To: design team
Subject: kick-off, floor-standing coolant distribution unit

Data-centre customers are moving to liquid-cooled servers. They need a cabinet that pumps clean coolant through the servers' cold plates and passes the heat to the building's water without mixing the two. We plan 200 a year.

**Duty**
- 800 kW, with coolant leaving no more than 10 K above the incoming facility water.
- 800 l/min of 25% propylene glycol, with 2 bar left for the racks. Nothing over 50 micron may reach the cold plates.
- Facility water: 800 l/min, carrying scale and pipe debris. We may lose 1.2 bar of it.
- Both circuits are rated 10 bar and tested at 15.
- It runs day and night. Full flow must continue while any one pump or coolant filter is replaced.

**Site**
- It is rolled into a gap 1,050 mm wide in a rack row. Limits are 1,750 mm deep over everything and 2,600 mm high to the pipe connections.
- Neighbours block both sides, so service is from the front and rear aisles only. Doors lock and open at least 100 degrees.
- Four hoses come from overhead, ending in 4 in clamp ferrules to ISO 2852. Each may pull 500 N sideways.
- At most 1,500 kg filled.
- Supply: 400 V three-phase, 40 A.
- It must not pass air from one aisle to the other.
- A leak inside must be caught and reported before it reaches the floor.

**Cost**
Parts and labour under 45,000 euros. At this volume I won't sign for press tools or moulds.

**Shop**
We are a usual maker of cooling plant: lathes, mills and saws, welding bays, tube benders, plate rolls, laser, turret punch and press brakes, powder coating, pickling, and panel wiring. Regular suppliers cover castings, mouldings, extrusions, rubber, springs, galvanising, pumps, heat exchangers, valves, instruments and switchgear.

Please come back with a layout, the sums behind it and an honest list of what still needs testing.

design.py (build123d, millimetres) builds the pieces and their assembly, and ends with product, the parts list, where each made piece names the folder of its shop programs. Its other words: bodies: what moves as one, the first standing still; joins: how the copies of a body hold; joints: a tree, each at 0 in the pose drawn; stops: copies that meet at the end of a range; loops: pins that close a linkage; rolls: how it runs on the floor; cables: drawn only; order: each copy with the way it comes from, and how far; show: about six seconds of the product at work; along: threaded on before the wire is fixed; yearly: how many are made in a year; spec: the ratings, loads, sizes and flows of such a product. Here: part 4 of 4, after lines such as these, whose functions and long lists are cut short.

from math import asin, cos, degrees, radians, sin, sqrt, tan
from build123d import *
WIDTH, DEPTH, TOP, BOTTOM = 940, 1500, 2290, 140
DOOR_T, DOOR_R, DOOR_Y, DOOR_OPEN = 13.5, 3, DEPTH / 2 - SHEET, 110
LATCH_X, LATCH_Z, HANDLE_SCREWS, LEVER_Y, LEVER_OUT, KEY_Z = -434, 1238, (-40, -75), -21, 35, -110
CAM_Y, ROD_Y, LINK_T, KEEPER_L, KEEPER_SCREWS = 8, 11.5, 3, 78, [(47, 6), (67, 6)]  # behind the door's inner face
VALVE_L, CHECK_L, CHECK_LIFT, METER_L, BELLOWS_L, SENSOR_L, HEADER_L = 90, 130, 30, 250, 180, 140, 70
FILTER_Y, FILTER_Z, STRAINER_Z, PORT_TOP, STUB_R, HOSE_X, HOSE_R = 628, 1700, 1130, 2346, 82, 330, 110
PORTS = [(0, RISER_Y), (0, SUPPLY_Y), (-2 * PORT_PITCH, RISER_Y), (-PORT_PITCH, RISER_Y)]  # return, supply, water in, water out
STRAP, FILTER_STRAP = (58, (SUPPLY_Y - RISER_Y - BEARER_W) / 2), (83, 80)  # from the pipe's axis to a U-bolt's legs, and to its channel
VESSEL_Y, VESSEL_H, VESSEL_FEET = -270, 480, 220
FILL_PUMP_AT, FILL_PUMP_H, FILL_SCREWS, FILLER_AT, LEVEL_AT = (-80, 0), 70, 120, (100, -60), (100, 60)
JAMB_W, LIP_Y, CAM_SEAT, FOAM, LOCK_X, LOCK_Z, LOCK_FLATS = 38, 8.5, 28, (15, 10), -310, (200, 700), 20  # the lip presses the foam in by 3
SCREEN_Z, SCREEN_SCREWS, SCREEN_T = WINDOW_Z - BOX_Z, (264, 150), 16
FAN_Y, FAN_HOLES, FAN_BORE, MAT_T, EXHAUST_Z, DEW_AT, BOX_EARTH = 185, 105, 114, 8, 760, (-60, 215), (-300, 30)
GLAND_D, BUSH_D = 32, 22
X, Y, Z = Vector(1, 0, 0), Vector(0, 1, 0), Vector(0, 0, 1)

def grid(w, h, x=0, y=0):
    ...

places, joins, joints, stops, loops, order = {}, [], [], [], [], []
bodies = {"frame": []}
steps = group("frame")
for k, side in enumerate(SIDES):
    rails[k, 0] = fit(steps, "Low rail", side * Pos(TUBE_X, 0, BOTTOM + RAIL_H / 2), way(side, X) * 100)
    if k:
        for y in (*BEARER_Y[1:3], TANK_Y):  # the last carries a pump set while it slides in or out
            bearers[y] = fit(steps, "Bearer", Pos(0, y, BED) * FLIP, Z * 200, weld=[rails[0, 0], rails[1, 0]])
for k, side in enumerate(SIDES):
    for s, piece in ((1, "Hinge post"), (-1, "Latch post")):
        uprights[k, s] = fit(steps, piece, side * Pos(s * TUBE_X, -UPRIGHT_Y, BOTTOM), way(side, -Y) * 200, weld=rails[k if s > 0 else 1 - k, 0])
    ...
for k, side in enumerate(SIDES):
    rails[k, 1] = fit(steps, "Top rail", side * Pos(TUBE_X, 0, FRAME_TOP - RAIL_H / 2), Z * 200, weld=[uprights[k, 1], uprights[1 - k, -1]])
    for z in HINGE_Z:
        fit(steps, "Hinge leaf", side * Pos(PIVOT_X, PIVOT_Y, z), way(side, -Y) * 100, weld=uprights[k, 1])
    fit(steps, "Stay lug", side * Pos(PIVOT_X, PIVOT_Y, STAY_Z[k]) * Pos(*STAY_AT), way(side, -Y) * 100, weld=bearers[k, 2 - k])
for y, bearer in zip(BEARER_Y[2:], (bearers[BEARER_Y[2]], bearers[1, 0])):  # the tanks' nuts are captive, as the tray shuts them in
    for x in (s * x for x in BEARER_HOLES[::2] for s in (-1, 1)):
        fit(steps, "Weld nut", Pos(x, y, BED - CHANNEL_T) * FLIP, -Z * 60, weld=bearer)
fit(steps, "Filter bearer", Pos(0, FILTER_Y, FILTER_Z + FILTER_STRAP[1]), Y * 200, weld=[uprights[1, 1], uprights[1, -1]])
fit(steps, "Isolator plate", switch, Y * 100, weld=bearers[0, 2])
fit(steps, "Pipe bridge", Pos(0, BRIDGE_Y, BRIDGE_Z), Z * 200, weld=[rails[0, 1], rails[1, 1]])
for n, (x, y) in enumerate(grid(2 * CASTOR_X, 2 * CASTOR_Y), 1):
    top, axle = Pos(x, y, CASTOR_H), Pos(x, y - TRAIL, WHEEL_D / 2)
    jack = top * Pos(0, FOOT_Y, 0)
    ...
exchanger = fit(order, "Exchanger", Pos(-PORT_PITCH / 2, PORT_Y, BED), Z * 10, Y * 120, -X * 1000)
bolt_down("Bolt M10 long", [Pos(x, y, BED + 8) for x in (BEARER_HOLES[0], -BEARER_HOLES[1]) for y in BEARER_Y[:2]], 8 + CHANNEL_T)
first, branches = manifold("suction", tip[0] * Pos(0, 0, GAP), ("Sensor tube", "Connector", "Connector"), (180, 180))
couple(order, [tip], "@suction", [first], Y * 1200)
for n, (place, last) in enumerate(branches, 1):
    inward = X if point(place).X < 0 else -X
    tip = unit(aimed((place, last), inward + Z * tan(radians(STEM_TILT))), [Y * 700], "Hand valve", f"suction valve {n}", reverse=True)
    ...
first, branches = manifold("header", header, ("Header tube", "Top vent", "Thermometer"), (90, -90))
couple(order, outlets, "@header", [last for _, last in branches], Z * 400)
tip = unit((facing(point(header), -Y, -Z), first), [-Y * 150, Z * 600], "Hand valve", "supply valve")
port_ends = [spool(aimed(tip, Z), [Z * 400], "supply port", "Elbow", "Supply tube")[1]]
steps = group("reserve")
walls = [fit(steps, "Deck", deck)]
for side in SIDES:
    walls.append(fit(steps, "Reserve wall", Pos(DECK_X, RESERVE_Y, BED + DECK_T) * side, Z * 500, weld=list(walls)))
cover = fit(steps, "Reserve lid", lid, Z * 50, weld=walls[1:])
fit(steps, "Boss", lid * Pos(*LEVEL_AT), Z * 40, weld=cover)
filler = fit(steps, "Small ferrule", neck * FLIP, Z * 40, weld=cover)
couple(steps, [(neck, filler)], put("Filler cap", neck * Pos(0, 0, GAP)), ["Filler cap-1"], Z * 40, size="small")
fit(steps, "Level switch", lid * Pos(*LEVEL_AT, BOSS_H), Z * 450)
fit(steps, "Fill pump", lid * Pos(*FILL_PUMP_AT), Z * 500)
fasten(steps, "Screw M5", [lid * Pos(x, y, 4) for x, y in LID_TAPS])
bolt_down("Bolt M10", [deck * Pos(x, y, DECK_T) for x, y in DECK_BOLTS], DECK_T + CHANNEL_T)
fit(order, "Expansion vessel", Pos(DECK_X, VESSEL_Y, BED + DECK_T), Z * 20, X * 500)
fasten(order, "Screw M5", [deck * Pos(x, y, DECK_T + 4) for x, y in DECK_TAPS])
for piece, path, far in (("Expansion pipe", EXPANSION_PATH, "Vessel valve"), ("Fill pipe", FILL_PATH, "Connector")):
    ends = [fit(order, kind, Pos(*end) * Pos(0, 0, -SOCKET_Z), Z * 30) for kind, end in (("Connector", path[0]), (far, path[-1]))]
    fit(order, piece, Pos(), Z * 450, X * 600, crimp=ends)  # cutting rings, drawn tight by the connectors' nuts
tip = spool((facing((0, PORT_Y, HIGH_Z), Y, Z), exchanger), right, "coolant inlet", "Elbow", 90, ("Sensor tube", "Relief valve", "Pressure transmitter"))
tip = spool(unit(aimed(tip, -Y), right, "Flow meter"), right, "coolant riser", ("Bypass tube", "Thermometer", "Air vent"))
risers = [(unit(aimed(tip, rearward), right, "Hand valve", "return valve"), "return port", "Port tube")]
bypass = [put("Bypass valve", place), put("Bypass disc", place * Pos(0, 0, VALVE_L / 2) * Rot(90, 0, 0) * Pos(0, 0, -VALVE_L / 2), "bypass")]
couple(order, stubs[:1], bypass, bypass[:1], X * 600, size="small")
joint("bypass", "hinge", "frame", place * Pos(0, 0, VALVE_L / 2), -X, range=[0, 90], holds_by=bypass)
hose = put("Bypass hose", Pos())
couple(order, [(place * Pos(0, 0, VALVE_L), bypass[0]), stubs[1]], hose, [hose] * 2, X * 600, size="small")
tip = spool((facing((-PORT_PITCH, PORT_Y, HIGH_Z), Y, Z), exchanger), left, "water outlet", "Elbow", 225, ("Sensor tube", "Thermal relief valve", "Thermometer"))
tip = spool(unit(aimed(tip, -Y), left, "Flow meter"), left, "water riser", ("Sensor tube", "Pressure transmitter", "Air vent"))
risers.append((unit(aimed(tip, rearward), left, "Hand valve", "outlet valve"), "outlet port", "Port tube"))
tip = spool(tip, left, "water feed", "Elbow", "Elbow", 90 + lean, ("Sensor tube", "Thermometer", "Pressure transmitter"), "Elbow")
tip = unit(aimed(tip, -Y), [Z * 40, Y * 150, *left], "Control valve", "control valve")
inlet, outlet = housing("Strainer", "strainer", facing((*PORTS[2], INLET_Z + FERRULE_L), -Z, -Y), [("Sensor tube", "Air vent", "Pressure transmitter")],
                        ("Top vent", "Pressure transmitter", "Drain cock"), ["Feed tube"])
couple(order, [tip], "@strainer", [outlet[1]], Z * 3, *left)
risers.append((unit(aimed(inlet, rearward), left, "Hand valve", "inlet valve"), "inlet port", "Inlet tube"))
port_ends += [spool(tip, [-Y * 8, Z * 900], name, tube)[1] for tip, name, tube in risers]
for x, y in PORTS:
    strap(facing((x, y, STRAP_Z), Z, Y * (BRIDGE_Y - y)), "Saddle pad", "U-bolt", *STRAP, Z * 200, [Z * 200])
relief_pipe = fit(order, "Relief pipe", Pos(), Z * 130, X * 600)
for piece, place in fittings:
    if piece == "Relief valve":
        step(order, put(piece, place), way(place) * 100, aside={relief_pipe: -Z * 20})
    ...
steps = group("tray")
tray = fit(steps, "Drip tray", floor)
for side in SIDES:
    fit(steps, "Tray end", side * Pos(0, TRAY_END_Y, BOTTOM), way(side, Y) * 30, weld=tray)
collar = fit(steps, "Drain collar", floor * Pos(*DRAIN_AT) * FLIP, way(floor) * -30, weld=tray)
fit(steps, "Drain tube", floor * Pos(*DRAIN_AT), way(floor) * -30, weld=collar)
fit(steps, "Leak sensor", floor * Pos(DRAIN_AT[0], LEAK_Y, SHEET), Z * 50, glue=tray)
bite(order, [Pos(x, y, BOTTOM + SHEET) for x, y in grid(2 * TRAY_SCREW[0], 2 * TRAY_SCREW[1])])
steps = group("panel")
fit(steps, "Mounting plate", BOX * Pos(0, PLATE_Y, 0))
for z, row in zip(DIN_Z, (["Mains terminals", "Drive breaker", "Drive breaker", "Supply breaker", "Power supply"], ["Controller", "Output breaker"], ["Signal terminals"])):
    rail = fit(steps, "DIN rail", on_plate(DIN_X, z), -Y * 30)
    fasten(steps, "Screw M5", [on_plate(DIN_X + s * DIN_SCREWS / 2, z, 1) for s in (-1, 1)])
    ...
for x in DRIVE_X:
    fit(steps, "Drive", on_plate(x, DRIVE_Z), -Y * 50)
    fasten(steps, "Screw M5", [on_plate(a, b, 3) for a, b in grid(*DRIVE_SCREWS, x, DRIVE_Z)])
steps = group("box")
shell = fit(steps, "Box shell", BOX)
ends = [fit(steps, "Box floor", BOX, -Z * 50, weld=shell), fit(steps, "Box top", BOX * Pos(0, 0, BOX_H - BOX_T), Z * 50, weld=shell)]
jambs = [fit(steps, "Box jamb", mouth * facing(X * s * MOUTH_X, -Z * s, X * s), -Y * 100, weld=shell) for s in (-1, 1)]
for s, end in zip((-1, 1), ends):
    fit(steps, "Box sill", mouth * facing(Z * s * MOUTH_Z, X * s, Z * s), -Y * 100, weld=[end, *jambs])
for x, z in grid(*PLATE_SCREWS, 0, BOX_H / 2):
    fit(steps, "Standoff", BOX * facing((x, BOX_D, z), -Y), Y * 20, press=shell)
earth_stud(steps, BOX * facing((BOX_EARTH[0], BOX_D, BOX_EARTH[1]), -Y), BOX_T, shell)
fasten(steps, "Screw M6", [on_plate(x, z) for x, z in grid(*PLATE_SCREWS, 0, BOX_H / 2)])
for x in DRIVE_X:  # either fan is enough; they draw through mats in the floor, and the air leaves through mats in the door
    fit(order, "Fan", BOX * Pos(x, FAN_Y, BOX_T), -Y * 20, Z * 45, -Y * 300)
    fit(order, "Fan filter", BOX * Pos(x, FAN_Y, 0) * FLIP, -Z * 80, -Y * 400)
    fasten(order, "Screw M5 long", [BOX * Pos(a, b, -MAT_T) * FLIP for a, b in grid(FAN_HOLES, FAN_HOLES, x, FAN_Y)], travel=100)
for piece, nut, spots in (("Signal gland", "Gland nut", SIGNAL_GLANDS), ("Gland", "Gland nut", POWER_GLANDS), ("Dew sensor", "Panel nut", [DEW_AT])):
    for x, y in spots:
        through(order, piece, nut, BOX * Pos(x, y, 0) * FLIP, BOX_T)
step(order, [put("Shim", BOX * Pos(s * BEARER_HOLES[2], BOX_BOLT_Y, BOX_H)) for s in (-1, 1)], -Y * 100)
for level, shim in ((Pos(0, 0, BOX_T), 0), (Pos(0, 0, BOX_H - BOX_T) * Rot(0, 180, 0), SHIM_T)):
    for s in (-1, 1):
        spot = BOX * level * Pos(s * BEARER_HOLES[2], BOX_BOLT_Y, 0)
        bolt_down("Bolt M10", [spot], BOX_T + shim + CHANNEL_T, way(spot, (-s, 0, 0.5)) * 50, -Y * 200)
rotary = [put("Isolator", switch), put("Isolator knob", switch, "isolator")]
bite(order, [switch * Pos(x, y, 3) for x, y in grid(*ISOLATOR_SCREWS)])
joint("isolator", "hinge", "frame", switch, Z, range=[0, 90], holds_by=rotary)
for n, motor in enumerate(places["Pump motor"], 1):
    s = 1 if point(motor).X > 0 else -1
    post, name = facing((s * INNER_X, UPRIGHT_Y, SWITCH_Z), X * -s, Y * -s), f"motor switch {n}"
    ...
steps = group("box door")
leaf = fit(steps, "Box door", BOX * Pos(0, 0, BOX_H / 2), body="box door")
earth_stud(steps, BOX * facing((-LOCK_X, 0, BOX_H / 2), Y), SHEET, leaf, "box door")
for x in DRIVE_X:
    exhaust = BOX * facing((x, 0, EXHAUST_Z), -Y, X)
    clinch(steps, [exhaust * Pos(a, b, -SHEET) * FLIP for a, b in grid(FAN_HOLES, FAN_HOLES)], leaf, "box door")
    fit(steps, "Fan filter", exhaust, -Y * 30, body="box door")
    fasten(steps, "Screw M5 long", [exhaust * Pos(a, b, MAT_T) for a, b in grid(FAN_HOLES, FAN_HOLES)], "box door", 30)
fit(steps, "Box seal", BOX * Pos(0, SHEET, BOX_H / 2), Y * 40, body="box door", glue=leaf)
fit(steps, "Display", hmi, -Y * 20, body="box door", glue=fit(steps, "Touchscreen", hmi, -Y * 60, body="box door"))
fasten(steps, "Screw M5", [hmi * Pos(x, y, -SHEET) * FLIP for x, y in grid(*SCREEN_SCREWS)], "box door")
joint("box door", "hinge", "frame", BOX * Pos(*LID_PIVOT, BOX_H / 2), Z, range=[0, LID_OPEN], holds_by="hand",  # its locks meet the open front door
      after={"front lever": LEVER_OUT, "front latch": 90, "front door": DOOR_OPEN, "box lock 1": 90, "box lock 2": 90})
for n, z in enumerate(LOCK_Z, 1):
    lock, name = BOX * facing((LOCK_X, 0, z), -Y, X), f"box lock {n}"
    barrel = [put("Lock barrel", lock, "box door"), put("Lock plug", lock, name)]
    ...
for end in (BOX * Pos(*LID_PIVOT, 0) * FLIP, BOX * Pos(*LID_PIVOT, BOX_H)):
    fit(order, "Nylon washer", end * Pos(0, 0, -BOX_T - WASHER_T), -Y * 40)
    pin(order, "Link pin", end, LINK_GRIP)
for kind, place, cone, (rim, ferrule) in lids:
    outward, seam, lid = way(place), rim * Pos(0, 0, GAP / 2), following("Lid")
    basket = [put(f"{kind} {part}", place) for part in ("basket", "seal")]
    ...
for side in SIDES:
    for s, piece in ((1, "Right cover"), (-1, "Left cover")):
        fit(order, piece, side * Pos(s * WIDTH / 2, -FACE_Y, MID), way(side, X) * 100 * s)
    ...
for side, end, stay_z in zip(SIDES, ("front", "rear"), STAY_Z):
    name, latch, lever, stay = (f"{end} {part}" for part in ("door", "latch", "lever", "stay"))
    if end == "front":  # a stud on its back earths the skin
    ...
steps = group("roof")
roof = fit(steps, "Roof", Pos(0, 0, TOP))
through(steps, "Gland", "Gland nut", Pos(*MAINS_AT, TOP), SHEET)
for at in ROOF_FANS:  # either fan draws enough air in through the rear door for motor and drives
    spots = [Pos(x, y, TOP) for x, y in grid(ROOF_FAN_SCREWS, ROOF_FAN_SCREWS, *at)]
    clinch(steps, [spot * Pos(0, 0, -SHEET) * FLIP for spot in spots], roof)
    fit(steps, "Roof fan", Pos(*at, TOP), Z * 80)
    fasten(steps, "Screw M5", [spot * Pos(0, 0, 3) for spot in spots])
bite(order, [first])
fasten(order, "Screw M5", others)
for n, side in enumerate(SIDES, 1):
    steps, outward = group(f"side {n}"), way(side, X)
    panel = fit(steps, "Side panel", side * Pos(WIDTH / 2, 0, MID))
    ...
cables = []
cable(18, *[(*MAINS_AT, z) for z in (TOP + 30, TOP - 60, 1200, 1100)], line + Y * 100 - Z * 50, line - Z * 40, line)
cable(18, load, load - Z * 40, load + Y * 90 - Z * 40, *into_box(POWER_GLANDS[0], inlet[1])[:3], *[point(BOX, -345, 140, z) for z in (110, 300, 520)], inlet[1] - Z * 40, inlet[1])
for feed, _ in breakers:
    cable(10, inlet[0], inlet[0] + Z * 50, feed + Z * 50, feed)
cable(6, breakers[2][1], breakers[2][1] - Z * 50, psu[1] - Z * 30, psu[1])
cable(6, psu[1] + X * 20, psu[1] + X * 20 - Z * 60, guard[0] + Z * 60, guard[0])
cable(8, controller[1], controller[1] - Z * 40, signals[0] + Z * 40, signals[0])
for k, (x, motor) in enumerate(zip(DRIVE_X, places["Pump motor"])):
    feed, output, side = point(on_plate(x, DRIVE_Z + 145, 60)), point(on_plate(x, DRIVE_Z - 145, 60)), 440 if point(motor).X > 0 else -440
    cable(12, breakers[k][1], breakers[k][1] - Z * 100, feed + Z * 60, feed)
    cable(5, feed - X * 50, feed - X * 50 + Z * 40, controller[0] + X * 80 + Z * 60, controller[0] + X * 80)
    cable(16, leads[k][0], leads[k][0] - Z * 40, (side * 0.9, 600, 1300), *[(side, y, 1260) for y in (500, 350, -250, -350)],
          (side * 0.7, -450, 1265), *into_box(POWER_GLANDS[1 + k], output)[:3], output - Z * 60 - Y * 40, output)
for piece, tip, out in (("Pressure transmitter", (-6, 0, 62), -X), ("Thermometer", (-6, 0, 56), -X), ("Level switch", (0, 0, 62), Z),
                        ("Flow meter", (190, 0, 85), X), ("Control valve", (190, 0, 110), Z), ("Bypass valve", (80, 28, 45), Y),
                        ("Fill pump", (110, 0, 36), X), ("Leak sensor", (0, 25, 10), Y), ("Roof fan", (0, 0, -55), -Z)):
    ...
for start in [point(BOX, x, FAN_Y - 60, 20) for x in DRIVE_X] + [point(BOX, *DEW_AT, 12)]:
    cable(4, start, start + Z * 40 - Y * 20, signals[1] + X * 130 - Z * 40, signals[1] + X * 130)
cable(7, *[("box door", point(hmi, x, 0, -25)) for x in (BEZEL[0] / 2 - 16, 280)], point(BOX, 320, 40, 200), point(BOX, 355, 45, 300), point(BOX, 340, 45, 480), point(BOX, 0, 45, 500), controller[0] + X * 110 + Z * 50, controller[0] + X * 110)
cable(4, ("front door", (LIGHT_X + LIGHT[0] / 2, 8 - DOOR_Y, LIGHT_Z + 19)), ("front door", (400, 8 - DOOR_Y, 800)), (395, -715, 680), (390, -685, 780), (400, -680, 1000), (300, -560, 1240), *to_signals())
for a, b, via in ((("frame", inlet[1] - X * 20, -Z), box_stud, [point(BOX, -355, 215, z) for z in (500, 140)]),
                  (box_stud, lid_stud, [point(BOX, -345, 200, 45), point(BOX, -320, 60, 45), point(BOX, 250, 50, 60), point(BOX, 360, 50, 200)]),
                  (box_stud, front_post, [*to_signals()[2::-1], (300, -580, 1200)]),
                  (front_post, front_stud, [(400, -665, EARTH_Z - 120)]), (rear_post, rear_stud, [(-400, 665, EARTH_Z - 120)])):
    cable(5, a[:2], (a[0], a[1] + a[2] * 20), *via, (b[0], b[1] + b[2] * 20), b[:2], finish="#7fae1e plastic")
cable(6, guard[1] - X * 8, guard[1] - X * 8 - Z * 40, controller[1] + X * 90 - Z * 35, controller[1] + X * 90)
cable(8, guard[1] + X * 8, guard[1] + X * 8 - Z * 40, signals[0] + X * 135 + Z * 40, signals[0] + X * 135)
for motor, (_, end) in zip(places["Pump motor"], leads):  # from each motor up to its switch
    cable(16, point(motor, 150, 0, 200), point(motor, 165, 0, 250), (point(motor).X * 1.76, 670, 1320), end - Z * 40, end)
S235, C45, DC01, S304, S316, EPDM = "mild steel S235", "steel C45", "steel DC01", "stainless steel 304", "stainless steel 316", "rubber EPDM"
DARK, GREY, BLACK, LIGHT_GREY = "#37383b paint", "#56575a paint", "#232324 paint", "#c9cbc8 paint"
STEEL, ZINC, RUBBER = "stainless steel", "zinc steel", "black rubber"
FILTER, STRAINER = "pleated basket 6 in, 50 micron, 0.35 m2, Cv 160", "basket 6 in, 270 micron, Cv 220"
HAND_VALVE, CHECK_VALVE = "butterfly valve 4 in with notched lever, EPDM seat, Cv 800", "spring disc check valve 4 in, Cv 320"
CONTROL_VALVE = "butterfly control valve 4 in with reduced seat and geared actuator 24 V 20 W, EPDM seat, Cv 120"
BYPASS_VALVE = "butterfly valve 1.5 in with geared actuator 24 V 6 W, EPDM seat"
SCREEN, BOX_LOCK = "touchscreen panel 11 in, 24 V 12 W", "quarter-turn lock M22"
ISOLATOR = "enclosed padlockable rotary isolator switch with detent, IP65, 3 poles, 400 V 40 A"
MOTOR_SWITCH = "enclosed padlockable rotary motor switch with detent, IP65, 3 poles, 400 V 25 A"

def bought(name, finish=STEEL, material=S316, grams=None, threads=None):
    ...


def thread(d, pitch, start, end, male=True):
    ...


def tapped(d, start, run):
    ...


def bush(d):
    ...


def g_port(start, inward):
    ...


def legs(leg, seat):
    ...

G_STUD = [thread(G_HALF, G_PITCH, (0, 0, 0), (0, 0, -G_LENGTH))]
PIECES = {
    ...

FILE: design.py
    "Filter basket": bought(FILTER),
    "Filter seal": bought(FILTER, RUBBER, EPDM),
    "Strainer basket": bought(STRAINER),
    "Strainer seal": bought(STRAINER, RUBBER, EPDM),
    "Hand valve": bought(HAND_VALVE, grams=4200),
    "Valve lever": bought(HAND_VALVE),
    "Control valve": bought(CONTROL_VALVE, grams=8000),
    "Control disc": bought(CONTROL_VALVE),
    "Bypass valve": bought(BYPASS_VALVE, grams=2200),
    "Bypass disc": bought(BYPASS_VALVE),
    "Check valve": bought(CHECK_VALVE),
    "Check disc": bought(CHECK_VALVE),
    "Flow meter": bought("magnetic flow meter 4 in, 24 V 5 W", grams=9000),
    "U-bolt": bought("U-bolt M10 for 4 in tube, EPDM sleeve", STEEL, S304, 210, legs(*STRAP)),
    "Large U-bolt": bought("U-bolt M10 for 6 in tube, EPDM sleeve", STEEL, S304, 300, legs(*FILTER_STRAP)),
    "Pressure transmitter": bought("pressure transmitter G1/2, 10 bar, 24 V, with seal", grams=120, threads=G_STUD),
    "Thermometer": bought("temperature transmitter G1/2, 24 V, with seal", grams=110, threads=G_STUD),
    "Level switch": bought("level switch G1/2, 24 V, with seal", grams=190, threads=G_STUD),
    "Air vent": bought("automatic angle air vent G1/2, with lock nut and seal", grams=200, threads=G_STUD),
    "Top vent": bought("automatic air vent G1/2, with seal", grams=180, threads=G_STUD),
    "Drain cock": bought("capped drain cock G1/2, with seal", grams=180, threads=G_STUD),

    "Relief valve": bought("relief valve G1/2 x 16, 4 bar, with lock nut and seal", grams=300, threads=G_STUD),
    "Thermal relief valve": bought("thermal relief valve G1/2 x 16, 10 bar, with lock nut and seal", grams=300, threads=G_STUD),
    "Connector": bought("compression connector G1/2 x 16, with seal", threads=G_STUD),
    "Vessel valve": bought("lock-shield valve with drain G1/2 x 16, with seal", threads=G_STUD),
    "Filler cap": bought("breather cap 1.5 in, ISO 2852", grams=120),
    "Fill pump": bought("diaphragm make-up unit with suction lance and check valve, 24 V 60 W", "black plastic", "PP", 1500, [g_port(Z * FILL_PUMP_H, -Z)]),
    "Expansion vessel": bought("diaphragm expansion vessel 24 l, 10 bar", "#b3261e paint", S304, 6000, [g_port(Z * VESSEL_H, -Z)]),
    "Leak sensor": bought("conductive leak sensor 24 V", "#d9a400 plastic", "ABS", 60),
    "Touchscreen": bought(SCREEN, "#2c2c2e plastic", "PC-ABS V0", 1500, [tapped(5, (x, y, 0), Z * 12) for x, y in grid(*SCREEN_SCREWS)]),
    "Display": bought(SCREEN, "#e2e2e2 plastic", "glass", 150),
    "Drive": bought("variable-frequency drive 400 V 7.5 kW, IP20", "#30343a plastic", "PC-ABS V0", 5500),
    "DIN rail": bought("top-hat rail 35 x 7.5, EN 60715", ZINC, "galvanised steel DX51D"),
    "Mains terminals": bought("mains inlet terminal block for the supply lead, 3 phases and earth, 400 V 41 A", "#8d9298 plastic", "PC-ABS V0", 200),
    "Signal terminals": bought("58 double-deck terminal blocks 24 V", "#8d9298 plastic", "PC-ABS V0", 900),
    "Drive breaker": bought("circuit breaker, 3 poles, 400 V 20 A", "#8d9298 plastic", "PC-ABS V0", 350),
    "Supply breaker": bought("circuit breaker, 3 poles, 400 V 6 A", "#8d9298 plastic", "PC-ABS V0", 350),
    "Power supply": bought("power supply 400 V to 24 V 240 W", "#8d9298 plastic", "PC-ABS V0", 900),
    "Controller": bought("programmable controller with inputs and outputs, 24 V 12 W", "#8d9298 plastic", "PC-ABS V0", 800),
    "Output breaker": bought("electronic circuit breaker 24 V, 4 channels of 4 A", "#8d9298 plastic", "PC-ABS V0", 160),
    "Fan": bought("fan 120 x 38, 24 V 12 W 150 CFM 180 Pa", "black plastic", "PBT-GF30 V0", 300, [tapped(5, (x, y, 0), Z * 12) for x, y in grid(FAN_HOLES, FAN_HOLES)]),
    "Fan filter": bought("louvred filter with mat for fan 120, IP54", "black plastic", "ABS V0", 70),
    "Roof fan": bought("roof fan 172 with guards, hood and backdraught flap, 24 V 24 W 240 CFM 200 Pa", "black plastic", "PBT-GF30 V0", 1300),
    "Isolator": bought(ISOLATOR, "#d9a400 plastic", "PC V0", 700),
    "Isolator knob": bought(ISOLATOR, "#c0281e plastic", "PA6 V0", 40),
    "Motor switch": bought(MOTOR_SWITCH, "#c9cbc8 plastic", "PC V0", 400),
    "Motor switch knob": bought(MOTOR_SWITCH, "black plastic", "PA6 V0", 40),
    "Dew sensor": bought("dew-point sensor 24 V, M22", "white plastic", "PC", 60, bush(BUSH_D)),
    "Gland": bought("cable gland M32, 13 to 21", "black plastic", "PA6 V0", 30, bush(GLAND_D)),
    "Signal gland": bought("cable gland M32 with insert for 8 cables of 5", "black plastic", "PA6 V0", 35, bush(GLAND_D)),
    "Gland nut": bought("lock nut M32 x 1.5", "black plastic", "PA6 V0", 6, [thread(GLAND_D, 1.5, (0, 0, 0), (0, 0, 6), False)]),
    "Panel nut": bought("lock nut M22 x 1.5", ZINC, S235, 10, [thread(BUSH_D, 1.5, (0, 0, 0), (0, 0, 5), False)]),
    "Lock barrel": bought(BOX_LOCK, "chrome", "zinc", 45, [thread(BUSH_D, 1.5, (0, 0, 0), (0, 0, 0.1 - CAM_SEAT))]),
    "Lock plug": bought(BOX_LOCK, "chrome", "zinc", 20, [tapped(5, (0, 0, -CAM_SEAT - LINK_T), Z * 13)]),
    "Box cam": bought("ramped cam 45 for quarter-turn lock", ZINC, S235),
    "Box seal": bought("self-adhesive EPDM foam strip 15 x 10", RUBBER, "foam"),
    "Screw M5": {"bought": "ISO7380 M5x12", "finish": "blackened steel", "material": S304},
    "Screw M5 long": {"bought": "ISO7380 M5x20", "finish": "blackened steel", "material": S304},
    "Screw M6": {"bought": "ISO7380 M6x12"},
    "Bolt M8": {"bought": "ISO4017 M8x16", "finish": "blackened steel"},
    "Bolt M10": {"bought": "ISO4017 M10x25"},
    "Bolt M10 long": {"bought": "ISO4017 M10x45"},
    "Bolt M12": {"bought": "ISO4017 M12x35"},
    "Nut M6": {"bought": "ISO4032 M6"},
    "Nut M10": {"bought": "ISO7040 M10"},
    "Nylon washer": {"bought": "NYLON M6"},
    "Contact washer": bought("toothed contact washer M5, NF E 25-511 M", "blackened steel", "spring steel"),
    "Shim": {"bought": "ISO7089 M10"},
    "Washer M10": {"bought": "ISO7089 M10"},
    "Clip": {"bought": "DIN6799 4"},
    "Stud": {"bought": "STUD M6x12"},
    "Weld stud": bought("weld stud M6 x 12, ISO 13918", "steel", S235, threads=[thread(6, 1, (0, 0, 12), (0, 0, 1))]),
    "Weld nut": bought("square weld nut M10, DIN 928", GREY, S235, threads=[thread(10, 1.5, (0, 0, 0), (0, 0, 8), False)]),
    "Clinch nut": {"bought": "CLINCH M5"},
    "Standoff": {"bought": "STANDOFF M6x12"},
}
mouths = [(x, y, PORT_TOP - 10) for x, y in PORTS]

product = {
    "name": "Coolant distribution unit, 900 kW",
    "yearly": 200,
    "pieces": {name: piece if "bought" in piece else {"folder": name.lower().replace(" ", "_"), **piece} for name, piece in PIECES.items()},
    "bodies": bodies, "joins": joins, "joints": joints, "stops": stops, "loops": loops, "cables": cables, "order": order,
    "rolls": {"along": [0, 1, 0], "wheels": [[f"wheel {n}", f"Castor wheel-{n}"] for n in (1, 2, 3, 4)]},
    "show": [{"move": {"roll": 200}, "seconds": 1},
             {"light": True, "move": {"front lever": LEVER_OUT}, "seconds": 0.7},
             {"move": {"front latch": 90}, "seconds": 0.7},
             {"move": {"front door": DOOR_OPEN}, "seconds": 1.6},
             {"move": {"control valve": 60, "pump 1": 1440, "pump 2": 1440}, "seconds": 2}],
    "spec": {
        "size": [WIDTH, None, PORT_TOP], "grams": 1120000, "volts": 400, "watts": 15000,
        "mates": [["Boss-1", "G1/2"], ["Box floor-1", "fan 120 seat"], *[[end, "clamp 4 in, ISO 2852"] for end in port_ends]],
        "loads": [{"in": copy, "bar": 10} for copy in ("Tank shell-1", "Filter shell-1", "Strainer shell-1", "Riser tube-1")],
        # A motor's 800 W and the box's 450 W; air enters at the rear door and leaves through the roof
        "air": {"in": [0, 1, 0], "watts": 1250, "rise": 15},
        # 10 bar is the rating. The loop is filled to 2, and the relief's 4 on the return and a stalled pump's 4.5 stay under it
        "loop": {"of": "PG25", "lpm": 900, "bar": 10, "outside_bar": 2.5},
        # The pipes' bore is 97.6; bore gives the way beside the stem of the control valve and round a basket
        "flows": [{"of": "PG25", "bar": 10, "lpm": 900, "in": mouths[0], "out": mouths[1], "bore": 15,
                   "open": {"check valve 1": CHECK_LIFT, "check valve 2": CHECK_LIFT}, "shut": {"return valve": 90}},
                  {"of": "water", "bar": 10, "lpm": 900, "in": mouths[2], "out": mouths[3], "bore": 15,
                   "open": {"control valve": 0}, "shut": {"control valve": 90}}]},
}
